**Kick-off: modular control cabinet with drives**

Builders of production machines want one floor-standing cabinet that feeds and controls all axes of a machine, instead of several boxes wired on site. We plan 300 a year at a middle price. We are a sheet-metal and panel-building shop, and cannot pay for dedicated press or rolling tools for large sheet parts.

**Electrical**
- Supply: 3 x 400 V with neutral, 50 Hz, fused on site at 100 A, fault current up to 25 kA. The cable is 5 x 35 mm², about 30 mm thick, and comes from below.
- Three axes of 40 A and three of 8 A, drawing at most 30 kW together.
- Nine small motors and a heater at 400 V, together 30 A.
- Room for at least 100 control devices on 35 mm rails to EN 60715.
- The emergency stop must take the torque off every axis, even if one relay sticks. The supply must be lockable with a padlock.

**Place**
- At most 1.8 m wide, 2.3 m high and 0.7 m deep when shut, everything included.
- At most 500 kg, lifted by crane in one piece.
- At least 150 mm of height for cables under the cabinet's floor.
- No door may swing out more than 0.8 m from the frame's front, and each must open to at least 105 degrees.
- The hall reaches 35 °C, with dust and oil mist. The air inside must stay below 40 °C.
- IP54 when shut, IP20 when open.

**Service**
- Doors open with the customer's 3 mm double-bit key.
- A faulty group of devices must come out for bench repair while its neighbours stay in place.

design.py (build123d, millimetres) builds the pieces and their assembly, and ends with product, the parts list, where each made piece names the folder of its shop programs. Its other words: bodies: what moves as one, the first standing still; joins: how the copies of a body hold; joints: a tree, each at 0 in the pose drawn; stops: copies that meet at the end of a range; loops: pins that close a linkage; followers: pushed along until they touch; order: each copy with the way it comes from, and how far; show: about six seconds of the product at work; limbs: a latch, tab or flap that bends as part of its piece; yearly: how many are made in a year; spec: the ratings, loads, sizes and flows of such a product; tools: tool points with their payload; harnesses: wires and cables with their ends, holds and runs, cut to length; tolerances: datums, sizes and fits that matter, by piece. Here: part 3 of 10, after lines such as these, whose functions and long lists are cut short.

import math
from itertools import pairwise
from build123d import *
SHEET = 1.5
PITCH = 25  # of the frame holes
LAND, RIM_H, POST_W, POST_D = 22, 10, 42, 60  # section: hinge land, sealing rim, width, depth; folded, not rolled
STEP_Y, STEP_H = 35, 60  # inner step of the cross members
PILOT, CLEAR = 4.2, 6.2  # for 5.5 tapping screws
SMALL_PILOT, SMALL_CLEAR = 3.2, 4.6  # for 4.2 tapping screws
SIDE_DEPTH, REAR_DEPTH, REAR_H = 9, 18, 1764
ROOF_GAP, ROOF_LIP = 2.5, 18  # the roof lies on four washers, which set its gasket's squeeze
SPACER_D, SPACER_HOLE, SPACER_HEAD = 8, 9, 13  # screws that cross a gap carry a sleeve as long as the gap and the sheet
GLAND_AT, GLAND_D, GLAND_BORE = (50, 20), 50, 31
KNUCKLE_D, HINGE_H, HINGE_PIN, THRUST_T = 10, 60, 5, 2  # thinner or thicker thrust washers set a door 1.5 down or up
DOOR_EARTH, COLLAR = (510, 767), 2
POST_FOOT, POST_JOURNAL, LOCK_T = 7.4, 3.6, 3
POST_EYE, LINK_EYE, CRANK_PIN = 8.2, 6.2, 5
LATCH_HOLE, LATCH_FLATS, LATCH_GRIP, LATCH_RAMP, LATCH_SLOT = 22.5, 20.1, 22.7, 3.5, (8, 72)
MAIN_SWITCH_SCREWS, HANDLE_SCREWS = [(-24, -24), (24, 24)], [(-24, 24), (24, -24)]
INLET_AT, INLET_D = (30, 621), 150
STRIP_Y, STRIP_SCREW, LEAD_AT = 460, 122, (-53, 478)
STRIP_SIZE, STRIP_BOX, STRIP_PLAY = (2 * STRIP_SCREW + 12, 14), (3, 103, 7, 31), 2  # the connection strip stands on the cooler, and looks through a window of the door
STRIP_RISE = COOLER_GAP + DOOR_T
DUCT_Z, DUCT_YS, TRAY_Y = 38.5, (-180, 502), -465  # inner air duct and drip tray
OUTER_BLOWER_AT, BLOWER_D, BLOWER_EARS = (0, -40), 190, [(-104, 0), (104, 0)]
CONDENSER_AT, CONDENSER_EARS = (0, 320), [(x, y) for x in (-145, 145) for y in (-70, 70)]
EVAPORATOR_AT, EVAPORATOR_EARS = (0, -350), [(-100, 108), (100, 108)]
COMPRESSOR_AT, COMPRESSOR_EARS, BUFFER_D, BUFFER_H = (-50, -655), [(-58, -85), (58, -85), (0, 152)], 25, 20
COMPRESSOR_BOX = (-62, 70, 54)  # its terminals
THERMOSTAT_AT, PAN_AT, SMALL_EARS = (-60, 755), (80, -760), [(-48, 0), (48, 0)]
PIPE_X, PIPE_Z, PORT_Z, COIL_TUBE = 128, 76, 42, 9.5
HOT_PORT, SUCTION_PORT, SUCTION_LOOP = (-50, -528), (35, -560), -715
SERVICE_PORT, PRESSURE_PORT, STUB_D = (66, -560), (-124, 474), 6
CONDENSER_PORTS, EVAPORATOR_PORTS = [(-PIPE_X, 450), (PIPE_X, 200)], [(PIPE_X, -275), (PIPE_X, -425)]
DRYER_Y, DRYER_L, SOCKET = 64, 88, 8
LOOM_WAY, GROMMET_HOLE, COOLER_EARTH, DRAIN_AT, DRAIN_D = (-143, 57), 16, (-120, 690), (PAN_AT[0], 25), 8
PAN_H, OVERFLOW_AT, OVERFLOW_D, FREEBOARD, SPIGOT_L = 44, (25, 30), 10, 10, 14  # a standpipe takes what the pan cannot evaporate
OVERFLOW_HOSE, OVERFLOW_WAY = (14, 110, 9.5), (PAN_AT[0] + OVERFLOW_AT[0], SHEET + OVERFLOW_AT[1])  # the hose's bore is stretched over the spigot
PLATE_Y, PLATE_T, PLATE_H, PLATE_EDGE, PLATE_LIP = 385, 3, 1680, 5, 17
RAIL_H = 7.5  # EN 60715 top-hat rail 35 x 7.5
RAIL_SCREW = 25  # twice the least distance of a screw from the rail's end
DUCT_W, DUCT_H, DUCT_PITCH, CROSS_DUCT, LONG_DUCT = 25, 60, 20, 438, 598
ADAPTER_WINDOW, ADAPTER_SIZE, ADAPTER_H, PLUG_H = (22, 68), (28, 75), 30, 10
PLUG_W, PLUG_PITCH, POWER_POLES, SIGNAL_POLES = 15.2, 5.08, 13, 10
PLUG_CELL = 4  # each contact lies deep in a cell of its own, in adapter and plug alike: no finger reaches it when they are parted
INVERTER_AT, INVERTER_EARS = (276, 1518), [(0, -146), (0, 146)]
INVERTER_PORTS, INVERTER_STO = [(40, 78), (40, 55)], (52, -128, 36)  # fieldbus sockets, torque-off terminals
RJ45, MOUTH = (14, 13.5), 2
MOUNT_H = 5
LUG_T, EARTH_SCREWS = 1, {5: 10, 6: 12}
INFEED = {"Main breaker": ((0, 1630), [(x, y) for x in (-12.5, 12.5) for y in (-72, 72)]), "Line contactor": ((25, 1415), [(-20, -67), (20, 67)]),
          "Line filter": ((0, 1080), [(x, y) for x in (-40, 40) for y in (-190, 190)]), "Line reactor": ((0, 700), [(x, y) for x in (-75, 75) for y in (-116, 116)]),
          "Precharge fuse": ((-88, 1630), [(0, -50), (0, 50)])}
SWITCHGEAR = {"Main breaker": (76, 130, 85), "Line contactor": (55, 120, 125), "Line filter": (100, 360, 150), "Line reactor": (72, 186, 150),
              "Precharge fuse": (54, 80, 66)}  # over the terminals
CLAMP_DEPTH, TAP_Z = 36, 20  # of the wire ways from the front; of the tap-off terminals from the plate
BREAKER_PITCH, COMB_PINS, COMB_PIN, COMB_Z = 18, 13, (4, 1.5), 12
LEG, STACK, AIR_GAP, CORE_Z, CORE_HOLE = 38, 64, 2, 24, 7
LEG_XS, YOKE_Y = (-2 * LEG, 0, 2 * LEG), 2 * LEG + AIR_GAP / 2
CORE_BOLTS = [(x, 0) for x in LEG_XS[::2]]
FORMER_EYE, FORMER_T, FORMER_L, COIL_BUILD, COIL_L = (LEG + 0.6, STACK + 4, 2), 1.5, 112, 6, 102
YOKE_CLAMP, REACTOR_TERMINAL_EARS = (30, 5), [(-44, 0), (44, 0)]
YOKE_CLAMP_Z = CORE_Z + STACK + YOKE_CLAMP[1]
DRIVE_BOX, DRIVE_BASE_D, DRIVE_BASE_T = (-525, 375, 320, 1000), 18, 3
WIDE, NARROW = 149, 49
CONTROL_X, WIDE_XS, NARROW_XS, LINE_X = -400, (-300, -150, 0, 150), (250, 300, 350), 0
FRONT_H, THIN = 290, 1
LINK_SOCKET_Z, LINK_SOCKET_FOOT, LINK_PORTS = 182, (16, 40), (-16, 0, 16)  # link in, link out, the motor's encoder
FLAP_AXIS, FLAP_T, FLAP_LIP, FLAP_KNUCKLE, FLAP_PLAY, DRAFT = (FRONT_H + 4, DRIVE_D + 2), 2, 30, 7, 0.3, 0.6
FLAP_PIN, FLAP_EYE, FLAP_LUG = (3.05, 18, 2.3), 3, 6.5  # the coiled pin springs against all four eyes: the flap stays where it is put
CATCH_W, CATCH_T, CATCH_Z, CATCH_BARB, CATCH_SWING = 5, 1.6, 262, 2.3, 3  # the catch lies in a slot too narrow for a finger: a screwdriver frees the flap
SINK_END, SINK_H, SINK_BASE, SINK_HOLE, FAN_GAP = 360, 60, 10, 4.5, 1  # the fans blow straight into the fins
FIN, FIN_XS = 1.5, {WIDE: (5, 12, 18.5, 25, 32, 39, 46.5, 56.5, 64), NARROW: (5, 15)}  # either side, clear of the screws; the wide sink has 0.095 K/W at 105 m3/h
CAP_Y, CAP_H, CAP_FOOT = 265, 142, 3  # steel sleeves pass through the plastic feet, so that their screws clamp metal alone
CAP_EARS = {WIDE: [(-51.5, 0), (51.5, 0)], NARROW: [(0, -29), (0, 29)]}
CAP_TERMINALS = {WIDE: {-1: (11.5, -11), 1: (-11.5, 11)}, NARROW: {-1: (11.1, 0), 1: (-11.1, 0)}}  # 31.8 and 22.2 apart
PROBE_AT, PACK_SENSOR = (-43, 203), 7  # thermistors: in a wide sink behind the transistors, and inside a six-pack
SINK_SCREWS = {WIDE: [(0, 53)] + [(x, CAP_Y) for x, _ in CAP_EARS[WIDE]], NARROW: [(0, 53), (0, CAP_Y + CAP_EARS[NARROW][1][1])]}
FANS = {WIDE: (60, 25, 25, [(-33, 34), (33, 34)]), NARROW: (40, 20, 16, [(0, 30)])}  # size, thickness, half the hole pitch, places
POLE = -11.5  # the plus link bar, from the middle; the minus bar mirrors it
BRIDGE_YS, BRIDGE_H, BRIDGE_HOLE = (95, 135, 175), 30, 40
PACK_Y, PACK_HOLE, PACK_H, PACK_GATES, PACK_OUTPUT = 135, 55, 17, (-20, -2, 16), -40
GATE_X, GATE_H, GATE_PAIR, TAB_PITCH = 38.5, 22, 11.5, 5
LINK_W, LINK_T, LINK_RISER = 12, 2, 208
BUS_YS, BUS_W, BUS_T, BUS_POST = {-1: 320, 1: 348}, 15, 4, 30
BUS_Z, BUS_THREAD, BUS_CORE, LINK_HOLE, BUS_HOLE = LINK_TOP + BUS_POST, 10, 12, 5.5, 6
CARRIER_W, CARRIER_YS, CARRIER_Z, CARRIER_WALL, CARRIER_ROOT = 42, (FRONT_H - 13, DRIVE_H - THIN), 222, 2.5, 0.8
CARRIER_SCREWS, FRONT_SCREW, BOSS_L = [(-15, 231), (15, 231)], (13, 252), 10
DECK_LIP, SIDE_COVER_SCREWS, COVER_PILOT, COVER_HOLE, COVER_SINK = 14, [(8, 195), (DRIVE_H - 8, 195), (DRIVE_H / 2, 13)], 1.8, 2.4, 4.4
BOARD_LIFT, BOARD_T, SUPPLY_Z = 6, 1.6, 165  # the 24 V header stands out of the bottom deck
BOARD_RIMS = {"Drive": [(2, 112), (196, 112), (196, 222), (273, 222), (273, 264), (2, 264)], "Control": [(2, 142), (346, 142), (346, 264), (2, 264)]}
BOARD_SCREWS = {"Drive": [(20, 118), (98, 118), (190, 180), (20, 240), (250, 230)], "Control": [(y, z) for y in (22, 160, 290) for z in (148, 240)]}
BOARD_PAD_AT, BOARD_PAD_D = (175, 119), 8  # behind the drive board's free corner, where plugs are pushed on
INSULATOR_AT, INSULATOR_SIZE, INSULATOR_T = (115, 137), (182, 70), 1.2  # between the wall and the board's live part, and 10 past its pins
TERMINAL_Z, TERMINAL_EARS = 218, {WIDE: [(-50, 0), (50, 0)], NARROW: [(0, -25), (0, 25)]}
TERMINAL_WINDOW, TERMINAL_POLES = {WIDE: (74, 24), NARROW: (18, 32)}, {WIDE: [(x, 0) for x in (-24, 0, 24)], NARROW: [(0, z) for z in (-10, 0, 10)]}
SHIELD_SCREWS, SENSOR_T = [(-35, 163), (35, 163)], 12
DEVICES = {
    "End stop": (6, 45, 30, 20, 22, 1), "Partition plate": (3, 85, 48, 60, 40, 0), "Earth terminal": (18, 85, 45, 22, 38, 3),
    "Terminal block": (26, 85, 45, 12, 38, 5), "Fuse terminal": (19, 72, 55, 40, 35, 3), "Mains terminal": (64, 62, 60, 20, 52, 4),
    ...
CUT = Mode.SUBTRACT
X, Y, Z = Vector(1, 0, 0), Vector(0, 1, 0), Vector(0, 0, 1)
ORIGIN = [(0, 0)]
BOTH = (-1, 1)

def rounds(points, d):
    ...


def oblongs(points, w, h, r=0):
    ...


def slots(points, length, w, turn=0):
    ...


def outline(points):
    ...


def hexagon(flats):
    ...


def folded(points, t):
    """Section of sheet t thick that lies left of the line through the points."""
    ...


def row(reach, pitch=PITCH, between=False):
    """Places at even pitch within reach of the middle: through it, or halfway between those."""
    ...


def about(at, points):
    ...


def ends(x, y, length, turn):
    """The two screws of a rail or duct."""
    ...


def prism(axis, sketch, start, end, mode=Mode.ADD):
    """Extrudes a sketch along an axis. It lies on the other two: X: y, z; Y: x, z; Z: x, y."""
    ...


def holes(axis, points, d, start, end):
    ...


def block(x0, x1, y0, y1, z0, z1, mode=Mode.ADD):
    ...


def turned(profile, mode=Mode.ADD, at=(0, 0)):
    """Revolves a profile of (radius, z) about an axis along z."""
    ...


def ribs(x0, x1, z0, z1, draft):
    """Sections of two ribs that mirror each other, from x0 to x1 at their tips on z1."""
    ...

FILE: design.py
BRIDGE_SCREWS = {WIDE: [(s * BRIDGE_HOLE - POLE, y) for y in BRIDGE_YS for s in BOTH],
                 NARROW: [(0, PACK_Y + s * PACK_HOLE) for s in BOTH] + about((0, CAP_Y), CAP_EARS[NARROW][:1])}


def heat_sink(w):
    reach, root, span = (66 if w == WIDE else 18), SINK_H - SINK_BASE, (THIN + FANS[w][1] + FAN_GAP, SINK_END)
    with BuildPart() as part:
        block(-reach, reach, *span, root, SINK_H)
        prism("Y", oblongs([(s * x, root / 2) for x in FIN_XS[w] for s in BOTH], FIN, root), *span)
        holes("Z", SINK_SCREWS[w], SINK_HOLE, root, SINK_H)
        holes("Z", BRIDGE_SCREWS[w], 5, root, SINK_H)  # sink 34: two at 80 for each module
        if w == WIDE:
            holes("Z", [PROBE_AT], 4, root, SINK_H)
    return part.part


def make_wide_heat_sink():
    return heat_sink(WIDE)


def make_narrow_heat_sink():
    return heat_sink(NARROW)


def link_bar(pole, w):
    """Copper 12 x 2 from the transistors, over the capacitor, to the post under a DC bar."""
    rise, terminals, (can_x, can_y) = CAP_H - BRIDGE_H, BRIDGE_YS if w == WIDE else BRIDGE_YS[2:], CAP_TERMINALS[w][pole]
    with BuildPart() as part:
        prism("X", folded([(terminals[0] - 8, 0), (LINK_RISER, 0), (LINK_RISER, rise), (BUS_YS[pole] + 8, rise)], LINK_T), -LINK_W / 2, LINK_W / 2)
        holes("Z", [(0, y) for y in (*terminals, BUS_YS[pole])] + [(can_x - pole * POLE, CAP_Y + can_y)], LINK_HOLE, 0, rise + LINK_T)
    return part.part


def make_plus_link_bar():
    return link_bar(1, WIDE)


def make_minus_link_bar():
    return link_bar(-1, WIDE)


def make_short_plus_link_bar():
    return link_bar(1, NARROW)


def make_short_minus_link_bar():
    return link_bar(-1, NARROW)


def make_bus_post():
    with BuildPart() as part:
        turned([(0, -LINK_T), (2.7, -LINK_T), (2.7, 0), (6, 0), (6, BUS_POST - 0.4), (5.6, BUS_POST), (0, BUS_POST)])
        holes("Z", ORIGIN, 5, BUS_POST - BUS_THREAD, BUS_POST)
        holes("Z", ORIGIN, 4.2, BUS_POST - BUS_CORE, BUS_POST)
    return part.part


def bus_carrier(eyes=True):
    """Insulator that steadies the posts, takes the front's screw, and carries the flap and its catch."""
    (low, high), top, (pin_y, pin_z) = CARRIER_YS, BUS_Z - 0.5, FLAP_AXIS
    floor, tower, r = top - CARRIER_WALL, [(FRONT_SCREW[0], FRONT_H - THIN - BOSS_L / 2)], FLAP_KNUCKLE / 2

    def drafted(sketch, start, end, mode=Mode.ADD):
        extrude(Pos(0, 0, start) * sketch, abs(end - start), Z if end > start else -Z, taper=DRAFT, mode=mode)

    with BuildPart() as cheeks:
        prism("X", outline([(pin_y - r - 0.4, floor), (pin_y + 12, floor), (pin_y + r, pin_z), (pin_y - r, pin_z)]), -CARRIER_W, CARRIER_W)
        prism("X", rounds([FLAP_AXIS], FLAP_KNUCKLE), -CARRIER_W, CARRIER_W)
        prism("Y", ribs(FLAP_LUG - 2.6, FLAP_LUG - 0.4, floor, pin_z + r + 0.5, 0.4), low, high, Mode.INTERSECT)
    with BuildPart() as catch:
        back, nose = high - CATCH_T, high + CATCH_BARB
        prism("X", outline([(back - 1.5, top), (high, top), (high, CATCH_Z), (nose, CATCH_Z), (nose, CATCH_Z + 0.6), (high - 0.6, CATCH_Z + 5), (back + 0.3, CATCH_Z + 5), (back - 0.2, top + 1.5)]),
              -CATCH_W, CATCH_W)
        prism("Y", outline([(-CATCH_W / 2 - 0.4, top), (CATCH_W / 2 + 0.4, top), (CATCH_W / 2, CATCH_Z + 5), (-CATCH_W / 2, CATCH_Z + 5)]), low, nose, Mode.INTERSECT)
    with BuildPart() as part:
        drafted(oblongs([(0, high)], CARRIER_W, 2 * (high - low), 3), CARRIER_Z, top)
        split(bisect_by=Plane.XZ.offset(-high))
        drafted(oblongs([(0, (low + high) / 2)], CARRIER_W - 2 * CARRIER_WALL, high - low - 2 * CARRIER_WALL, 1.5), CARRIER_Z, floor, CUT)
        fillet(part.edges().filter_by_position(Axis.Z, floor - 0.1, floor + 0.1), CARRIER_ROOT)
        drafted(oblongs([(x, high - BOSS_L / 2 - 2) for x, _ in CARRIER_SCREWS], 8, BOSS_L), floor, CARRIER_SCREWS[0][1] - 4)
        drafted(oblongs(tower, 8, BOSS_L, 1), top, FRONT_SCREW[1] + 4)
        add(cheeks.part)
        fillet(part.faces().filter_by(Plane.XY).sort_by(Axis.Z)[-2].inner_wires().edges(), CARRIER_ROOT)
        add(catch.part)
        drafted(oblongs(tower, 3, BOSS_L - 2 * CARRIER_WALL), floor, FRONT_SCREW[1] - 4, CUT)
        holes("Z", [(s * POLE, BUS_YS[s]) for s in BOTH], 12.5, CARRIER_Z, BUS_Z)
        holes("Y", CARRIER_SCREWS, SMALL_PILOT, high - BOSS_L, high)
        holes("Y", [FRONT_SCREW], SMALL_PILOT, low, FRONT_H)
        if eyes:
            holes("X", [FLAP_AXIS], FLAP_EYE, -FLAP_LUG, FLAP_LUG)
    return part.part


def make_bus_carrier():
    return bus_carrier()


def make_dc_bar():
    with BuildPart() as part:
        block(WIDE_XS[0] - 8, NARROW_XS[-1] + 8, -BUS_W / 2, BUS_W / 2, 0, BUS_T)
        holes("Z", [(x, 0) for x in (*WIDE_XS, *NARROW_XS)], BUS_HOLE, 0, BUS_T)
    return part.part


def make_shield_plate():
    """Hangs under a motor module; a clip through its slots presses the cable's braid onto it."""
    with BuildPart() as part:
        prism("X", folded([(0, 150), (0, 184), (-76, 184), (-84, 214), (-160, 214)], SHEET), -50, 50)
        for s in BOTH:
            prism("Z", outline([(s * 50, -120), (s * 50, -160), (s * 22, -160)]), 210, 215, CUT)
        prism("Z", slots([(-14, -135), (14, -135)], 16, 4, 90), 210, 215, CUT)
        holes("Y", SHIELD_SCREWS, SMALL_CLEAR, -SHEET, 0)
    return part.part


def make_bus_end_cover():
    """Shuts the bars' way out of the last drive"""
    with BuildPart() as part:
        prism("Z", oblongs(ORIGIN, 104, 62, 3), 0, THIN)
    return part.part


def make_board_insulator():
    """Lies on the wall behind the pins that are at link voltage; its hollow boss backs the board."""
    r, top = BOARD_PAD_D / 2, BOARD_LIFT - SHEET
    with BuildPart() as part:
        extrude(oblongs([INSULATOR_AT], *INSULATOR_SIZE, 3), INSULATOR_T, taper=3)
        turned([(0, 0), (r + 0.4, 0), (r, top), (0, top)], at=BOARD_PAD_AT)
        turned([(0, 0), (r + 0.4 - INSULATOR_T, 0), (r - INSULATOR_T, top - INSULATOR_T), (0, top - INSULATOR_T)], CUT, BOARD_PAD_AT)
        turned([(0, 0), (2.3, 0), (2.4, INSULATOR_T), (0, INSULATOR_T)], CUT, BOARD_SCREWS["Drive"][1])
    return part.part


def board(kind):
    with BuildPart() as part:
        prism("Z", outline(BOARD_RIMS[kind]), 0, BOARD_T)
        fillet(part.edges().filter_by(Axis.Z), 2)
        holes("Z", BOARD_SCREWS[kind], 3.2, 0, BOARD_T)
    return part.part


def make_drive_board():
    """Gate drivers, current control and fan supply"""
    return board("Drive")


def make_control_board():
    """Motion controller and bus interface"""
    return board("Control")


# ================================================================ line reactor
def laminations(legs):
    with BuildPart() as part:
        with BuildSketch():
            Rectangle(5 * LEG, LEG)
            if legs:
                with Locations(*[(x, 2 * LEG) for x in LEG_XS]):
                    Rectangle(LEG, 3 * LEG)
            with Locations(*CORE_BOLTS):
                Circle(CORE_HOLE / 2, mode=CUT)
        extrude(amount=STACK)
    return part.part


def make_reactor_core():
    return laminations(True)


def make_reactor_yoke():
    return laminations(False)


def make_gap_strip():
    """Sets the air gap of all three legs."""
    with BuildPart() as part:
        prism("Z", oblongs(ORIGIN, 5 * LEG, STACK), 0, AIR_GAP)
    return part.part


def layer(inner, outer, length):
    """What is wound between two heights over the mandrel."""
    w, h, r = FORMER_EYE
    with BuildPart() as part:
        with BuildSketch():
            RectangleRounded(w + 2 * outer, h + 2 * outer, r + outer)
            RectangleRounded(w + 2 * inner, h + 2 * inner, r + inner, mode=CUT)
        extrude(amount=length / 2, both=True)
    return part.part


def make_coil_former():
    return layer(0, FORMER_T, FORMER_L)


def make_reactor_coil():
    return layer(FORMER_T, FORMER_T + COIL_BUILD, COIL_L)


REACTOR_ANCHORS = [(x, y - YOKE_Y) for x, y in INFEED["Line reactor"][1] if y > 0]


def make_reactor_foot():
    """Carries a yoke, so that air passes behind the coils."""
    land = CORE_Z - PLATE_T
    with BuildPart() as part:
        prism("X", folded([(2 - LEG / 2, land), (LEG / 2, land), (LEG / 2, 0), (REACTOR_ANCHORS[0][1] + 11, 0)], PLATE_T), -2.5 * LEG, 2.5 * LEG)
        holes("Z", CORE_BOLTS, 6, land, CORE_Z)
        holes("Z", REACTOR_ANCHORS, CLEAR, 0, PLATE_T)
    return part.part


def make_yoke_clamp():
    w, t = YOKE_CLAMP
    with BuildPart() as part:
        prism("Z", oblongs(ORIGIN, 5 * LEG, w), 0, t)
        holes("Z", CORE_BOLTS, CORE_HOLE, 0, t)
        holes("Z", REACTOR_TERMINAL_EARS, 4, 0, t)
    return part.part


# ================================================================ bought: devices on rails
def bus_ports(name):
    return [(s * 14, 10 - DEVICES[name][3] / 2) for s in BOTH]


def rail_device(name, front=None):
    """Housing with a DIN foot (recess 35.2, hooks 1.5 behind the lips), z = 0 on the rail's face, terminals above and below."""
    w, h, d, nose, shoulder, poles = DEVICES[name]
    side, xs = w / 2 - 0.15, [(k + 0.5) * w / poles - w / 2 for k in range(poles)]
    with BuildPart() as part:
        block(-side, side, -h / 2, h / 2, -5.5, shoulder)
        block(-side, side, -nose / 2, nose / 2, shoulder, d)
        if w > 20:
            chamfer(part.edges().group_by(Axis.Z)[-1], 1.2)
        block(-w, w, -16, 16, -5.5, 0, CUT)
        block(-w, w, -17.6, 17.6, -1.2, 0, CUT)
        if poles and front != "plugs":
            mouth = min(0.6 * w / poles, 9)
            holes("Z", [(x, s * (h + nose) / 4) for x in xs for s in BOTH], min(mouth, (h - nose) / 3), shoulder - 4, shoulder)
            prism("Z", oblongs([(x, s * h / 2) for x in xs for s in BOTH], mouth, 12), shoulder - 14, shoulder - 7, CUT)
        if front == "sockets":
            holes("Z", [(x, 0) for x in xs], 4, d - 4, d)
        if front in ("lamps", "plugs", "sockets"):
            holes("Z", [(x, nose / 2 - 8 - 7 * k) for x in row(side - 5, 15, w == 30) for k in range(3)], 3, d - 1, d)
        if front in ("window", "bus"):
            block(-0.3 * w, 0.3 * w, -0.2 * nose, 0.3 * nose, d - 1.5, d, CUT)
        if front == "bus":
            prism("Z", oblongs(bus_ports(name), *RJ45), d - MOUTH, d, CUT)
        if front == "leaves":
            prism("Z", oblongs([(x + w / poles / 2, 0) for x in xs[:-1]], 0.6, nose), shoulder, d, CUT)
    return part.part


def device_plugs(name):
    """The pluggable terminals on a device's two shoulders."""
    w, h, d, nose, shoulder, poles = DEVICES[name]
    xs, y = [(k + 0.5) * (w - 2) / poles - w / 2 + 1 for k in range(poles)], (h + nose) / 4
    with BuildPart() as part:
        prism("Z", oblongs([(0, -y), (0, y)], w - 2, (h - nose) / 2), shoulder, shoulder + 18)
        holes("Z", [(x, s * y) for x in xs for s in BOTH], 3.2, shoulder + 14, shoulder + 18)
        prism("Z", oblongs([(x, s * h / 2) for x in xs for s in BOTH], 3, 10), shoulder + 5, shoulder + 10, CUT)
    return part.part


def make_end_stop():
    return rail_device("End stop")


def make_partition_plate():
    return rail_device("Partition plate")


def make_earth_terminal():
    return rail_device("Earth terminal", "leaves")


def make_terminal_block():
    return rail_device("Terminal block", "leaves")


def make_field_terminal():
    return rail_device("Field terminal", "leaves")


def make_fuse_terminal():
    return rail_device("Fuse terminal", "leaves")


def make_mains_terminal():
    return rail_device("Mains terminal", "leaves")


def make_mains_earth_terminal():
    return rail_device("Mains earth terminal", "leaves")


def comb_breaker(name):
    """A breaker with its toggle; each lower terminal has a second, sprung clamp for a pin of the comb bar."""
    w, h, *_, poles = DEVICES[name]
    with BuildPart() as part:
        add([rail_device(name), breaker_toggle(name)])
        prism("Y", oblongs([((k + 0.5) * BREAKER_PITCH - w / 2, COMB_Z) for k in range(poles)], *COMB_PIN), -h / 2, 10 - h / 2, CUT)
    return part.part


def make_feeder_breaker():
    return comb_breaker("Feeder breaker")


def make_motor_breaker():
    return comb_breaker("Motor breaker")


def make_group_protector():
    d = DEVICES["Group protector"][2]
    with BuildPart() as part:
        add(comb_breaker("Group protector"))
        prism("Z", rounds([(-12, 11)], 13), d, d + 2)  # the dial that sets its current
    return part.part


def make_cooler_breaker():
    return comb_breaker("Cooler breaker")


def make_comb_bar():
    with BuildPart() as part:
        block(0, COMB_PINS * BREAKER_PITCH, -16, 0, -9, 7)
        prism("Y", oblongs([((k + 0.5) * BREAKER_PITCH, 0) for k in range(COMB_PINS)], *COMB_PIN), 0, 10)
    return part.part


def make_mains_sensor():
    h = DEVICES["Mains sensor"][1]
    with BuildPart() as part:
        add(rail_device("Mains sensor", "lamps"))
        prism("Y", oblongs([(0, COMB_Z)], *RJ45), -h / 2, MOUTH - h / 2, CUT)
    return part.part


def make_time_relay():
    return rail_device("Time relay", "lamps")


def make_precharge_resistor():
    return rail_device("Precharge resistor", "leaves")


def make_relay_module():
    return rail_device("Relay module", "plugs")


def make_relay_module_plugs():
    return device_plugs("Relay module")


def make_fuse_module():
    return rail_device("Fuse module", "lamps")


def make_safety_relay():
    return rail_device("Safety relay", "plugs")


def make_safety_relay_plugs():
    return device_plugs("Safety relay")


def make_safety_controller():
    return rail_device("Safety controller", "plugs")


def make_safety_controller_plugs():
    return device_plugs("Safety controller")


def make_safety_expansion():
    return rail_device("Safety expansion", "plugs")


def make_safety_expansion_plugs():
    return device_plugs("Safety expansion")


def make_contactor():
    return rail_device("Contactor", "window")


def make_circuit_breaker():
    with BuildPart() as part:
        add([rail_device("Circuit breaker"), breaker_toggle("Circuit breaker")])
    return part.part


def make_interface_module():
    return rail_device("Interface module", "leaves")


def make_relay_card():
    return rail_device("Relay card", "window")


def make_station_head():
    return rail_device("Station head", "bus")


def make_input_module():
    return rail_device("Input module", "sockets")


def make_output_module():
    return rail_device("Output module", "lamps")


def make_bus_end():
    return rail_device("Bus end")


def make_power_supply():
    return rail_device("Power supply", "window")

def make_bus_coupler():
    return rail_device("Bus coupler", "bus")


def make_motor_protector():
    return rail_device("Motor protector")


def make_auxiliary_switch():
    return rail_device("Auxiliary switch", "window")


def make_load_relay():
    return rail_device("Load relay", "window")


def make_motor_starter():
    return rail_device("Motor starter", "lamps")


def breaker_toggle(name):
    w, _, d, *_ = DEVICES[name]
    with BuildPart() as part:
        prism("X", outline([(-16, d), (0, d), (-10, d + 10), (-16, d + 10)]), 2 - w / 2, w / 2 - 2)
    return part.part


def make_motor_protector_knob():
    d = DEVICES["Motor protector"][2]
    with BuildPart() as part:
        prism("Z", rounds(ORIGIN, 22), d, d + 3)
        prism("Z", slots(ORIGIN, 26, 7), d, d + 12)
    return part.part


def make_suppressor():
    with BuildPart() as part:
        prism("Z", oblongs([(0, -12)], 20, 58, 2), 0, 14)
        block(-13.5, 13.5, -5.2, 7.8, -1.5, 0)
    return part.part


def top_hat_rail(length):
    """EN 60715: 35 over the lips, trough 27, slots 5.3 x 15 at 25."""
    right = [(13.5, 0), (13.5, RAIL_H - 1), (17.5, RAIL_H - 1), (17.5, RAIL_H), (12.5, RAIL_H), (12.5, 1)]
    with BuildPart() as part:
        prism("X", outline(right + [(-y, z) for y, z in reversed(right)]), -length / 2, length / 2)
        prism("Z", slots([(x, 0) for x in row(length / 2 - RAIL_SCREW / 2)], 15, 5.3), 0, 1, CUT)
    return part.part


def make_rail_135():
    return top_hat_rail(135)


def make_rail_200():
    return top_hat_rail(200)


def make_rail_225():
    return top_hat_rail(225)


def make_rail_250():
    return top_hat_rail(250)


def make_rail_320():
    return top_hat_rail(320)


def make_rail_375():
    return top_hat_rail(375)


def make_rail_400():
    return top_hat_rail(400)


def make_rail_425():
    return top_hat_rail(425)


def make_rail_700():
    return top_hat_rail(700)


def duct(length):
    w, h = DUCT_W / 2, DUCT_H - 1.2
    right = [(w, 0), (w, h - 5), (w - 0.5, h - 5), (w - 0.5, h - 2), (w, h - 2), (w, h), (w - 1.5, h), (w - 1.5, 1.5)]
    with BuildPart() as part:
        prism("X", outline(right + [(-y, z) for y, z in reversed(right)]), -length / 2, length / 2)
        prism("Z", oblongs([(x, 0) for x in row(length / 2 - 10, DUCT_PITCH)], 8, DUCT_W), 12, h, CUT)
        holes("Z", ends(0, 0, length, 0), SMALL_CLEAR, 0, 1.5)
    return part.part


def duct_lid(length):
    w = DUCT_W / 2
    right = [(w + 1.2, 0), (w + 1.2, -5.5), (w, -5.5), (w - 0.5, -3.3), (w, -3.3), (w, -1.2)]
    with BuildPart() as part:
        prism("X", outline(right + [(-y, z) for y, z in reversed(right)]), -length / 2, length / 2)
    return part.part


def make_cross_duct():
    return duct(CROSS_DUCT)


def make_long_duct():
    return duct(LONG_DUCT)


def make_cross_duct_lid():
    return duct_lid(CROSS_DUCT)


def make_long_duct_lid():
    return duct_lid(LONG_DUCT)


def snap_foot(w, h, t):
    """Two sprung arms that catch behind a window of w x h in sheet t thick."""
    block(2.5 - w / 2, w / 2 - 2.5, 0.1 - h / 2, h / 2 - 0.1, -t, 0)
    for s in BOTH:
        arm = [(-0.1, 0), (-0.1, -t - 0.05), (0.5, -t - 0.05), (-0.4, -t - 4), (-1.2, -t - 4), (-1.2, 0)]
        prism("Y", outline([(s * (w / 2 + x), z) for x, z in arm]), -h / 4, h / 4)


def plug_face(poles, wall=0):
    return oblongs([(0, (k - (poles - 1) / 2) * PLUG_PITCH) for k in range(poles)], PLUG_W - 2 * wall, PLUG_CELL - 2 * wall)


def plug_adapter(t, poles):
    with BuildPart() as part:
        prism("Z", oblongs(ORIGIN, *ADAPTER_SIZE, 2), 0, ADAPTER_H)
        prism("Z", plug_face(poles), ADAPTER_H - 8, ADAPTER_H, CUT)
        snap_foot(*ADAPTER_WINDOW, t)
    return part.part


def make_plug_adapter():
    return plug_adapter(SHEET, POWER_POLES)


def make_signal_adapter():
    return plug_adapter(SHEET, SIGNAL_POLES)


def make_drive_plug_adapter():
    return plug_adapter(DRIVE_BASE_T, SIGNAL_POLES)


def make_feed_terminal():
    """Takes a feeder through a module's face. It is closed all over, and has no face for a plug."""
    with BuildPart() as part:
        prism("Z", oblongs(ORIGIN, *ADAPTER_SIZE, 2), 0, ADAPTER_H)
        chamfer(part.edges().group_by(Axis.Z)[-1], 1.2)
        snap_foot(*ADAPTER_WINDOW, SHEET)
    return part.part


def link_plug(poles):
    with BuildPart() as part:
        prism("Z", plug_face(poles), ADAPTER_H - 8, ADAPTER_H)
        prism("Z", plug_face(poles, 0.8), ADAPTER_H - 8, ADAPTER_H, CUT)
        prism("Z", oblongs(ORIGIN, 18, round(poles * PLUG_PITCH) + 3, 2), ADAPTER_H, ADAPTER_H + PLUG_H)
    return part.part


def make_module_plug():
    return link_plug(POWER_POLES)


def make_signal_plug():
    return link_plug(SIGNAL_POLES)


def foot(w, h, ears, d=SMALL_CLEAR):
    prism("Z", oblongs(ORIGIN, w, h, 3), 0, 4)
    holes("Z", ears, d, 0, 4)


def make_inverter():
    with BuildPart() as part:
        foot(50, 306, INVERTER_EARS)
        prism("Z", oblongs(ORIGIN, 54, 274, 3), 4, 150)
        block(-27, 27, 5, 7, 148, 150, CUT)  # seam of the terminal cover
        holes("Z", [(-8, 35)], 12, 147, 150)
        for s in BOTH:
            prism("Y", oblongs([(0, z) for z in range(15, 90, 8)], 40, 4), s * 133, s * 137, CUT)
            prism("Y", oblongs([(x, 120) for x in row(15, 10, True)], 6, 8), s * 129, s * 137, CUT)
        block(27, 52, 20, 137, 4, 135)  # fieldbus option
        block(27, 52, -137, 20, 4, 95)
        prism("Y", oblongs(INVERTER_PORTS, *RJ45), -137, MOUTH - 137, CUT)
        prism("X", oblongs([INVERTER_STO[1:]], 15, 5), INVERTER_STO[0] - MOUTH, INVERTER_STO[0], CUT)
    return part.part


def make_inverter_keypad():
    with BuildPart() as part:
        prism("Z", oblongs([(0, 100)], 48, 70, 4), 150, 160)
        block(-17, 17, 112, 128, 159, 160, CUT)
        prism("Z", rounds([(x, y) for x in (-13, 0, 13) for y in (80, 96)], 9), 160, 162)
    return part.part


def make_cable_clamp():
    with BuildPart() as part:
        block(-14, 14, -19, 19, 0, 4)
        prism("Y", slots([(0, 23)], 46, 28, 90), 7, 19)
        holes("Y", [(0, 32)], 20, 7, 19)
        holes("Z", ORIGIN, CLEAR, 0, 4)
    return part.part


def make_tie_mount():
    with BuildPart() as part:
        prism("Z", oblongs(ORIGIN, 19, 19, 2), 0, 1.5)
        block(-3, 3, -5, 5, 1.5, MOUNT_H)
        block(-3, 3, -3, 3, 1.5, MOUNT_H - 1.2, CUT)
    return part.part


def make_door_switch():
    with BuildPart() as part:
        prism("Z", oblongs([(0, -3)], 64, 18, 3), 0, 4)
        holes("Z", [(-PITCH, 0), (PITCH, 0)], CLEAR, 0, 4)
        prism("Z", oblongs([(0, -15)], 36, 42, 14), 0, 28)
        holes("Z", [(0, -13)], 10.2, 8, 28)
    return part.part


def make_door_switch_plunger():
    with BuildPart() as part:
        prism("Z", rounds([(0, -13)], 10), 13, STEP_Y + 4)
        chamfer(part.edges().group_by(Axis.Z)[-1], 1)
    return part.part


# ================================================================ bought: infeed bay
def terminal_wells(w, h, d):
    holes("Z", [(k * w / 3, s * (h / 2 - 12)) for k in (-1, 0, 1) for s in BOTH], 10, d - 23, d)
    prism("Z", oblongs([(k * w / 3, s * h / 2) for k in (-1, 0, 1) for s in BOTH], 11, 2 * MOUTH), d - CLAMP_DEPTH - 6, d - CLAMP_DEPTH + 6, CUT)


def switchgear(name):
    """Three-pole unit on a foot, with terminals above and below."""
    ears, (w, h, d) = INFEED[name][1], SWITCHGEAR[name]
    foot(w, 2 * ears[-1][1] + 14, ears, CLEAR)
    block(-w / 2, w / 2, -h / 2, h / 2, 4, d - 15)
    block(-w / 2, w / 2, 24 - h / 2, h / 2 - 24, 4, d)
    terminal_wells(w, h, d)


def make_main_breaker():
    w, h, d = SWITCHGEAR["Main breaker"]
    with BuildPart() as part:
        switchgear("Main breaker")
        block(-6, 6, -6.5, 6.5, d, d + 22)
        holes("Y", [(k * w / 3, TAP_Z) for k in (-1, 0, 1)], 10, h / 2 - MOUTH, h / 2)
    return part.part


def make_line_contactor():
    w, h, _ = SWITCHGEAR["Line contactor"]
    with BuildPart() as part:
        switchgear("Line contactor")
        for s in BOTH:  # tap-off terminals for the precharge path
            holes("Y", [(k * w / 3, 2 * TAP_Z) for k in (-1, 0, 1)], 10, s * (h / 2 - MOUTH), s * h / 2)
    return part.part


def make_line_filter():
    with BuildPart() as part:
        switchgear("Line filter")
    return part.part


def make_precharge_fuse():
    w, h, d = SWITCHGEAR["Precharge fuse"]
    with BuildPart() as part:
        switchgear("Precharge fuse")
        prism("Z", oblongs([(s * w / 6, 0) for s in BOTH], 0.6, h), d - 15, d, CUT)  # between the three fuse carriers
    return part.part


def make_reactor_terminal():
    w, h, d = SWITCHGEAR["Line reactor"]
    reach, way = h / 2 - YOKE_Y, d - CLAMP_DEPTH - YOKE_CLAMP_Z
    with BuildPart() as part:
        foot(w + 28, YOKE_CLAMP[0], REACTOR_TERMINAL_EARS)
        block(-w / 2, w / 2, -reach, reach, 0, way + 21)
        holes("Z", [(k * w / 3, s * reach / 2) for k in (-1, 0, 1) for s in BOTH], 10, way + 13, way + 21)
        prism("Z", oblongs([(k * w / 3, s * reach) for k in (-1, 0, 1) for s in BOTH], 11, 2 * MOUTH), way - 6, way + 6, CUT)
    return part.part


def make_main_switch():
    with BuildPart() as part:
        prism("Z", oblongs(ORIGIN, 90, 84, 3), 0, 72)
        holes("Z", MAIN_SWITCH_SCREWS, SMALL_PILOT, 0, 12)
        holes("Z", ORIGIN, 10.1, 0, 20)
        prism("Z", oblongs([(x, s * 42) for x in row(30, 20, True) for s in BOTH], 12, 2 * MOUTH), 42, 54, CUT)
    return part.part


def make_main_switch_plate():
    with BuildPart() as part:
        prism("Z", oblongs(ORIGIN, 66, 66, 4), -2, 0)
        holes("Z", HANDLE_SCREWS, SMALL_CLEAR, -2, 0)
        holes("Z", ORIGIN, 10.1, -2, 0)
    return part.part


def make_main_switch_handle():
    with BuildPart() as part:
        turned([(0, SIDE_DEPTH + 18), (5, SIDE_DEPTH + 18), (5, -2.2), (25, -2.2), (25, -10), (0, -10)])
        prism("Z", slots(ORIGIN, 56, 13), -32, -10)
        holes("Y", [(x, -22) for x in (-12, 0, 12)], 8, -7, 7)  # padlocks
    return part.part


def make_latch_housing():
    with BuildPart() as part:
        turned([(7.05, -4), (13, -4), (14, 0), (11, 0), (11, LATCH_GRIP - 0.1), (7.05, LATCH_GRIP - 0.1)])
        prism("Z", oblongs([(-11, 0), (11, 0)], 2, 20), 0, LATCH_GRIP, CUT)
    return part.part


def make_latch_tongue():
    with BuildPart() as part:
        turned([(0, -3.5), (1.5, -3.5), (1.5, 2), (7, 2), (7, LATCH_GRIP), (0, LATCH_GRIP)])
        block(-5, 5, -1, 1, -2, 2)
        prism("Z", slots([(8, 0)], 34, 18), LATCH_GRIP, LATCH_GRIP + LOCK_T)
        face = [(-9, LATCH_GRIP), (3, LATCH_GRIP), (15, LATCH_GRIP + LATCH_RAMP)]  # the leading edge is bent up, and draws the door onto its gasket
        prism("X", outline(face + [(y, z + LOCK_T) for y, z in reversed(face)]), 14, 37)
    return part.part


def make_stop_button_body():
    with BuildPart() as part:  # 22 mm device
        turned([(0, 45), (9, 45), (9, 16), (11, 16), (11, 0), (30, 0), (30, -1.5), (15, -1.5), (15, -12), (8.05, -12), (8.05, 4), (0, 4)])
    return part.part


def make_stop_button():
    with BuildPart() as part:
        turned([(0, 0), (8, 0), (8, -16), (20, -16), (20, -24), (14, -30), (0, -31)])
    return part.part


def thin_nut(d, flats):
    with BuildPart() as part:
        prism("Z", hexagon(flats), 0, 5)
        holes("Z", ORIGIN, d, 0, 5)
    return part.part


def make_panel_nut():
    return thin_nut(22, 27)


def make_gland_nut():
    return thin_nut(GLAND_D, 60)


def make_gland():
    r = GLAND_D / 2
    with BuildPart() as part:  # gland M50 x 1.5
        turned([(0, -11), (r, -11), (r, 0), (r + 1, 0), (r + 1, 30), (r - 5, 36), (0, 36)])
        prism("Z", hexagon(55), 0, 6)
        prism("Z", hexagon(55), 14, 28)
        holes("Z", ORIGIN, GLAND_BORE, -11, 36)
    return part.part


# ================================================================ bought: in the drives and the cooler
def fan(w):
    size, t, reach, _ = FANS[w]
    with BuildPart() as part:
        with BuildSketch():
            RectangleRounded(size, size, 3)
            Circle(size / 2 - 1.5, mode=CUT)
            Circle(size / 4.5)
            with GridLocations(2 * reach, 2 * reach, 2, 2):
                Circle(SMALL_PILOT / 2, mode=CUT)
        extrude(amount=t)
        block(1 - size / 2, size / 2 - 1, -1.5, 1.5, 0, 2)
        with Locations((0, 0, t / 2)):
            with PolarLocations(size * 0.3, 7):
                Box(size * 0.24, size * 0.22, 1, rotation=(50, 0, 0))
    return part.part


def make_wide_fan():
    return fan(WIDE)


def make_narrow_fan():
    return fan(NARROW)


BRIDGE_TERMINALS = [(k * 2 * POLE, 0) for k in (-1, 0, 1)]
PACK_TERMINALS = [(s * POLE, BRIDGE_YS[2] - PACK_Y) for s in BOTH]


def make_igbt_module():
    with BuildPart() as part:  # module 34
        prism("Z", oblongs(ORIGIN, 94, 34, 3), 0, 3)
        block(-33, 33, -16.5, 16.5, 3, BRIDGE_H - 1)
        prism("Z", oblongs(BRIDGE_TERMINALS, 12.5, 17), BRIDGE_H - 1, BRIDGE_H)
        prism("Z", oblongs([(-GATE_X, s * GATE_PAIR) for s in BOTH], 11, 2 * TAB_PITCH), 3, GATE_H)  # under the gate tabs
        holes("Z", [(-BRIDGE_HOLE, 0), (BRIDGE_HOLE, 0)], 6.4, 0, 3)
        holes("Z", BRIDGE_TERMINALS, 5, BRIDGE_H - 11, BRIDGE_H)
    return part.part


def make_igbt_pack():
    with BuildPart() as part:
        prism("Z", oblongs(ORIGIN, 36, 122, 3), 0, 3)
        block(-17.5, 17.5, -48, 48, 3, PACK_H)
        prism("Z", oblongs(PACK_TERMINALS, 12, 14), PACK_H, BRIDGE_H)
        holes("Z", [(0, -PACK_HOLE), (0, PACK_HOLE)], 5.5, 0, 3)
        holes("Z", PACK_TERMINALS, 5, BRIDGE_H - 11, BRIDGE_H)
    return part.part


def capacitor(w, d):
    """Its two feet set the way that its terminals face."""
    posts = CAP_TERMINALS[w].values()
    with BuildPart() as part:
        turned([(0, 0), (d / 2, 0), (d / 2, CAP_H - 8), (d / 2 - 1, CAP_H - 7), (0, CAP_H - 7)])
        prism("Z", slots(ORIGIN, math.dist(*CAP_EARS[w]) + d / 3, d / 3, 0 if w == WIDE else 90), 0, CAP_FOOT)
        holes("Z", CAP_EARS[w], SPACER_HOLE, 0, CAP_FOOT)
        prism("Z", rounds(posts, 9.5), CAP_H - 7, CAP_H)
        holes("Z", posts, 5, CAP_H - 11, CAP_H)
    return part.part


def make_wide_capacitor():
    return capacitor(WIDE, 86)


def make_narrow_capacitor():
    return capacitor(NARROW, 44)


def make_snubber():
    """Its lugs go under the link screws of the middle transistor module."""
    with BuildPart() as part:
        prism("Z", oblongs([(0, -20)], 42, 26, 2), LUG_T, 46)
        prism("Z", oblongs([(s * POLE, -6) for s in BOTH], LINK_W, 24), 0, LUG_T)
        holes("Z", [(s * POLE, 0) for s in BOTH], LINK_HOLE, 0, LUG_T)
    return part.part


def make_bleed_resistor():
    """Empties the link after switching off. Its lugs go under the link screws of the lowest transistor module."""
    with BuildPart() as part:
        prism("Z", oblongs([(0, -18)], 36, 16, 2), LUG_T, 13)
        prism("Z", oblongs([(s * POLE, -6) for s in BOTH], LINK_W, 24), 0, LUG_T)
        holes("Z", [(s * POLE, 0) for s in BOTH], LINK_HOLE, 0, LUG_T)
    return part.part


def make_sink_probe():
    return bolt(4, 6, 8, 8)


def make_power_terminal():
    with BuildPart() as part:
        foot(112, 20, TERMINAL_EARS[WIDE])
        prism("Z", oblongs(ORIGIN, 86, 60, 4), 0, 68)
        prism("Z", oblongs(ORIGIN, TERMINAL_WINDOW[WIDE][0] + 3, TERMINAL_WINDOW[WIDE][1]), 0, 5, CUT)
        holes("Z", TERMINAL_POLES[WIDE], 11, 68 - MOUTH, 68)
    return part.part


def make_motor_plug():
    with BuildPart() as part:
        foot(20, 60, TERMINAL_EARS[NARROW])
        prism("Z", oblongs(ORIGIN, 26, 40, 2), 0, 26)
        prism("Z", oblongs(ORIGIN, TERMINAL_WINDOW[NARROW][0] + 3, TERMINAL_WINDOW[NARROW][1]), 0, 5, CUT)
        holes("Z", TERMINAL_POLES[NARROW], 5, 18, 26)
    return part.part


def current_sensor(w, eye):
    """Snaps into the terminal's window from inside; each phase passes one eye."""
    with BuildPart() as part:
        prism("Z", oblongs(ORIGIN, *(size + 5 for size in TERMINAL_WINDOW[w]), 3), 0, SENSOR_T)
        snap_foot(*TERMINAL_WINDOW[w], THIN)
        holes("Z", TERMINAL_POLES[w], eye, -THIN, SENSOR_T)
    return part.part


def make_wide_current_sensor():
    return current_sensor(WIDE, 15)


def make_narrow_current_sensor():
    return current_sensor(NARROW, 7)


def make_link_socket():
    with BuildPart() as part:
        prism("Z", oblongs(ORIGIN, 22, 52, 2), 0, 15)
        prism("Z", oblongs([(0, y) for y in LINK_PORTS], *RJ45), 15 - MOUTH, 15, CUT)
        snap_foot(*LINK_SOCKET_FOOT, THIN)
    return part.part


def make_operator_panel():
    with BuildPart() as part:
        prism("Z", oblongs(ORIGIN, 46, 54, 3), 0, 8)
        block(-16, 16, 6, 20, 7, 8, CUT)
        prism("Z", rounds([(x, y) for x in (-13, 0, 13) for y in (-17, -5)], 7), 8, 9)
        snap_foot(30, 40, THIN)
    return part.part


def make_service_socket():
    with BuildPart() as part:
        prism("Z", oblongs(ORIGIN, 42, 52, 3), 0, 7)
        prism("Z", oblongs([(-9, 0)], 10, 26, 2), 1, 7, CUT)
        prism("Z", oblongs([(9, -10), (9, 10)], 13, 13), 1, 7, CUT)
        snap_foot(30, 40, THIN)
    return part.part


def blower(inlet_at_foot):
    """Motorised impeller with backward blades."""
    with BuildPart() as part:
        foot(224, 24, BLOWER_EARS)
        prism("Z", rounds(ORIGIN, BLOWER_D), 0, 4)
        prism("Z", rounds(ORIGIN, BLOWER_D), 60, 63)
        holes("Z", ORIGIN, INLET_D, *((0, 4) if inlet_at_foot else (60, 63)))
        prism("Z", rounds(ORIGIN, 80), *((22, 60) if inlet_at_foot else (4, 42)))
        with Locations((0, 0, 32)):
            with PolarLocations(76, 7):
                Box(44, 2, 56, rotation=(0, 0, 55))
    return part.part


def make_inner_blower():
    return blower(True)


def make_outer_blower():
    return blower(False)


def ports(at, points, sizes, base, floor=PORT_Z - SHEET):
    """Brazing sockets that face the hood."""
    for point, d in zip(about((-at[0], -at[1]), points), sizes):
        prism("Z", oblongs([point], 38, 26, 4), base, floor + SOCKET)
        holes("Z", [point], d + 0.1, floor, floor + SOCKET)


def make_compressor():
    drum, (_, (reach, low), (_, high)) = SUCTION_PORT[0] - COMPRESSOR_AT[0], COMPRESSOR_EARS
    with BuildPart() as part:
        prism("Y", rounds([(0, 54)], 92), -115, 116)
        fillet(part.edges().filter_by(GeomType.CIRCLE).filter_by(lambda e: e.radius > 40), 14)
        prism("Z", slots([(0, low)], 2 * reach + BUFFER_D, BUFFER_D), BUFFER_H, BUFFER_H + 4)
        prism("Z", slots([(0, high - 30)], 60 + BUFFER_D, BUFFER_D, 90), BUFFER_H, BUFFER_H + 4)
        holes("Z", COMPRESSOR_EARS, 6.6, BUFFER_H, BUFFER_H + 4)
        prism("Y", rounds([(drum, 40)], 44), -50, 84)  # suction accumulator
        block(30, drum, -40, -25, 34, 46)
        prism("X", oblongs([COMPRESSOR_BOX[1:]], 40, 30, 4), COMPRESSOR_BOX[0], -40)
        ports(COMPRESSOR_AT, (HOT_PORT, SUCTION_PORT, SERVICE_PORT), (8, 10, STUB_D), 30)
    return part.part


def make_compressor_buffer():
    with BuildPart() as part:
        turned([(0, 8), (3, 8), (3, 0), (BUFFER_D / 2, 0), (BUFFER_D / 2, BUFFER_H), (3, BUFFER_H), (3, BUFFER_H + 18), (0, BUFFER_H + 18)])
    return part.part


def make_service_valve():
    """The circuit is leak tested, evacuated and charged through it."""
    with BuildPart() as part:
        turned([(2, 0), (STUB_D / 2, 0), (STUB_D / 2, 32), (5.5, 32), (5.5, 52), (0, 52), (0, 32), (2, 32)])
        prism("Z", hexagon(14), 42, 54)
    return part.part


def make_pressure_switch():
    with BuildPart() as part:
        turned([(2, 0), (STUB_D / 2, 0), (STUB_D / 2, 28), (8, 30), (8, 50), (0, 50), (0, 28), (2, 28)])
    return part.part


def make_condenser():
    with BuildPart() as part:
        prism("Z", oblongs([(-131, 0), (131, 0)], 46, 300), 0, 4)
        holes("Z", CONDENSER_EARS, SMALL_CLEAR, 0, 4)
        prism("Z", oblongs([(-109, 0), (109, 0)], 2, 300), 4, 66)
        prism("Z", oblongs([(x, 0) for x in row(104, 8)], 1, 300), 30, 66)
        prism("X", rounds([(y, 48) for y in row(130, 50, True)], COIL_TUBE), -109, 109)
        ports(CONDENSER_AT, [*CONDENSER_PORTS, PRESSURE_PORT], (8, 6, STUB_D), 0, PORT_Z - DUCT_Z)
    return part.part


def make_evaporator():
    with BuildPart() as part:
        block(-147, 147, 40, 116, 0, 4)
        holes("Z", EVAPORATOR_EARS, SMALL_CLEAR, 0, 4)
        prism("Z", oblongs(ORIGIN, 296, 196), 0, 44)
        block(-144, 108, -94, 94, 4, 44, CUT)
        block(-144, 108, -94, 40, 0, 4, CUT)
        prism("Z", oblongs([(x - 18, 0) for x in row(120, 8)], 1, 190), 6, 44)
        prism("X", rounds([(y, 25) for y in row(75, 50, True)], COIL_TUBE), -144, 108)
        ports(EVAPORATOR_AT, EVAPORATOR_PORTS, (3, 10), 30)
    return part.part


def make_filter_dryer():
    reach = DRYER_L / 2
    with BuildPart() as part:
        turned([(1.55, -reach), (3, -reach), (9.5, 14 - reach), (9.5, reach - 14), (4.5, reach), (3.05, reach), (3.05, reach - SOCKET),
                (1, reach - SOCKET), (1, SOCKET - reach), (1.55, SOCKET - reach)])
    return part.part


def make_thermostat():
    with BuildPart() as part:
        foot(108, 20, SMALL_EARS)
        prism("Z", oblongs(ORIGIN, 84, 50, 3), 0, 55)
    return part.part


def make_condensate_pan():
    with BuildPart() as part:
        foot(108, 20, SMALL_EARS)
        block(-40, 40, -PAN_H / 2, PAN_H / 2, 0, 60)
        block(-38, 38, -10, PAN_H / 2, 4, 58, CUT)
        prism("Y", rounds([OVERFLOW_AT], OVERFLOW_D), -PAN_H / 2 - SPIGOT_L, PAN_H / 2 - FREEBOARD)
        holes("Y", [OVERFLOW_AT], OVERFLOW_D - 2, -PAN_H / 2 - SPIGOT_L, PAN_H / 2)
    return part.part


def make_overflow_hose():
    """Leads from the pan's standpipe through the floor of the case, and ends outside the cabinet."""
    return sleeve(*OVERFLOW_HOSE)


def make_drain_hose():
    return sleeve(DRAIN_D, TRAY_Y - PAN_AT[1] - 25, DRAIN_D - 2)


def grommet(hole, grip):
    """Goes in with its coned lip first."""
    r = hole / 2
    with BuildPart() as part:
        turned([(r - 1.5, -3), (r - 0.5, -3), (r + 1, 0), (r, 0), (r, grip), (r + 2, grip), (r + 2, grip + 2), (r - 1.5, grip + 2)])
    return part.part


def make_shelf_grommet():
    return grommet(GROMMET_HOLE, SHEET)


def make_cooler_terminal():
    """z = 0 is level with the door's inner face."""
    with BuildPart() as part:
        prism("Z", oblongs(ORIGIN, *STRIP_SIZE, 3), -STRIP_RISE, 4 - STRIP_RISE)
        holes("Z", [(-STRIP_SCREW, 0), (STRIP_SCREW, 0)], SMALL_CLEAR, -STRIP_RISE, 0)
        block(-116, 116, -7, 7, -STRIP_RISE, 12)
        block(*STRIP_BOX, -STRIP_RISE, 4)
        block(*STRIP_BOX[:2], 13, STRIP_BOX[3], 0, 10)
        holes("Z", [(-LEAD_AT[0], LEAD_AT[1] - STRIP_Y)], GROMMET_HOLE + 4.5, -STRIP_RISE, 0)
        holes("Z", [(x, 0) for x in row(110, 10)], 4, 10, 12)
        block(5, 61, -7, 3, 2, 8, CUT)
        block(-85, -43, -3, 7, 2, 8, CUT)
    return part.part


def make_cooler_alarm_plug():
    with BuildPart() as part:
        block(-90, -38, 7, 26, 0.5, 14)
        block(-85, -43, -3, 7, 2, 8)
    return part.part


def make_cooler_mains_plug():
    with BuildPart() as part:
        block(0, 66, -44, -7, 0.5, 24)
        block(5, 61, -7, 3, 2, 8)
    return part.part


# ================================================================ bought: fasteners
def screw(d, length, head, high, point):
    with BuildPart() as part:
        tip = d / 10 if point > d / 2 else d / 2 - point
        turned([(0, -length), (tip, -length), (d / 2, point - length), (d / 2, 0), (head / 2, 0), (head / 2, high / 2), (head / 3, high), (0, high)])
        for size in ((head / 2, d / 6), (d / 6, head / 2)):  # cross recess
            prism("Z", oblongs(ORIGIN, *size), high / 2, high, CUT)
    return part.part


def make_frame_screw():
    return screw(5.5, 16, 10.4, 4.56, 4.4)


def make_black_screw():
    return make_pan_screw_m5()


def sleeved(bare, length):
    """A screw with a collar, and a captive sleeve under it."""
    with BuildPart() as part:
        add(bare)
        prism("Z", rounds(ORIGIN, SPACER_HEAD), 0, 1.3)
        prism("Z", rounds(ORIGIN, SPACER_D), -length, 0)
    return part.part


def make_long_black_screw():
    return sleeved(screw(5, 25, 9.5, 3.7, 0.6), DRIVE_BASE_D)


def make_side_panel_screw():
    return sleeved(screw(5.5, 22, 10.4, 4.56, 4.4), SIDE_DEPTH)


def make_rear_panel_screw():
    return sleeved(make_frame_screw(), REAR_DEPTH - RIM_H)


def make_small_screw():
    return screw(4.2, 9.5, 8, 3.49, 3.36)


def make_cover_screw():
    with BuildPart() as part:
        turned([(0, -6.5), (0.2, -6.5), (1.1, -4.7), (1.1, 1.1 - COVER_SINK / 2), (COVER_SINK / 2, 0), (0, 0)])
        for size in ((1.9, 0.4), (0.4, 1.9)):
            prism("Z", oblongs(ORIGIN, *size), -1, 0, CUT)
    return part.part


def make_board_screw():
    return screw(3, 6, 5.6, 2.4, 0.36)


def make_pan_screw_m4():
    return screw(4, 8, 8, 3.1, 0.48)


def make_sink_screw():
    return screw(4, 45, 8, 3.1, 0.48)


def make_sleeved_sink_screw():
    return sleeved(make_sink_screw(), CAP_FOOT)


def make_capacitor_screw():
    return sleeved(make_pan_screw_m5(), CAP_FOOT)


def make_pan_screw_m5():
    return screw(5, 10, 9.5, 3.7, 0.6)


def make_pan_screw_m6():
    return screw(6, 12, 12, 4.6, 0.6)


def make_buffer_screw():
    return screw(6, 8, 12, 4.6, 0.6)


def washer_screw(d):
    """Pan head over a captive lock washer, which keeps a lug or a bar tight."""
    with BuildPart() as part:
        add(screw(d, EARTH_SCREWS[d], 1.8 * d, 0.9 * d, 0.6))
        prism("Z", rounds(ORIGIN, 2 * d), 0, 0.7)
    return part.part


def make_terminal_screw():
    return washer_screw(5)


def make_earth_screw_m5():
    return washer_screw(5)


def make_earth_screw_m6():
    return washer_screw(6)


def bolt(d, length, flats, high):
    with BuildPart() as part:
        prism("Z", hexagon(flats), 0, high)
        turned([(0, -length), (d / 2 - 0.6, -length), (d / 2, 0.6 - length), (d / 2, 0), (0, 0)])
    return part.part


def make_frame_bolt():
    return bolt(12, 25, 18, 7.5)


def make_earth_bolt():
    return bolt(8, 12, 13, 5.3)


def make_core_bolt():
    with BuildPart() as part:
        turned([(0, -80), (2.4, -80), (3, -79.4), (3, 0), (5, 0), (5, 5.4), (4.4, 6), (0, 6)])
        prism("Z", hexagon(5), 2.7, 6, CUT)
    return part.part


def make_eye_bolt():
    with BuildPart() as part:
        turned([(0, -20.5), (6, -20.5), (6, 0), (15, 0), (15, 4), (9, 10), (0, 10)])
        with Locations(Pos(0, 0, 27.5) * Rot(90, 0, 0)):
            Torus(20.5, 5)
    return part.part


def make_flange_nut():
    with BuildPart() as part:
        turned([(0, 0), (7.1, 0), (7.1, 1.1), (4.5, 2.2), (0, 2.2)])
        prism("Z", hexagon(10), 0, 6)
        holes("Z", ORIGIN, 6, 0, 6)
    return part.part


def make_guide_nut():
    return make_flange_nut()


def make_earth_stud():
    with BuildPart() as part:
        turned([(0, 0), (8, 0), (8, COLLAR), (3, COLLAR), (3, COLLAR + 12), (0, COLLAR + 12)])
    return part.part


def make_spare_earth_stud():
    return make_earth_stud()


def sleeve(d, length, bore=0):
    with BuildPart() as part:
        turned([(bore / 2, 0), (d / 2, 0), (d / 2, length), (bore / 2, length)])
    return part.part


def make_sink_standoff():
    return sleeve(7.1, 25, 4)


def make_board_standoff():
    return sleeve(4.2, BOARD_LIFT, 3)


def make_hinge_washer():
    return sleeve(10, THRUST_T, 5.3)


def make_roof_washer():
    return sleeve(24, ROOF_GAP, 13)


def make_crank_pin():
    return sleeve(CRANK_PIN, 10)


def make_flap_pin():
    return sleeve(*FLAP_PIN)
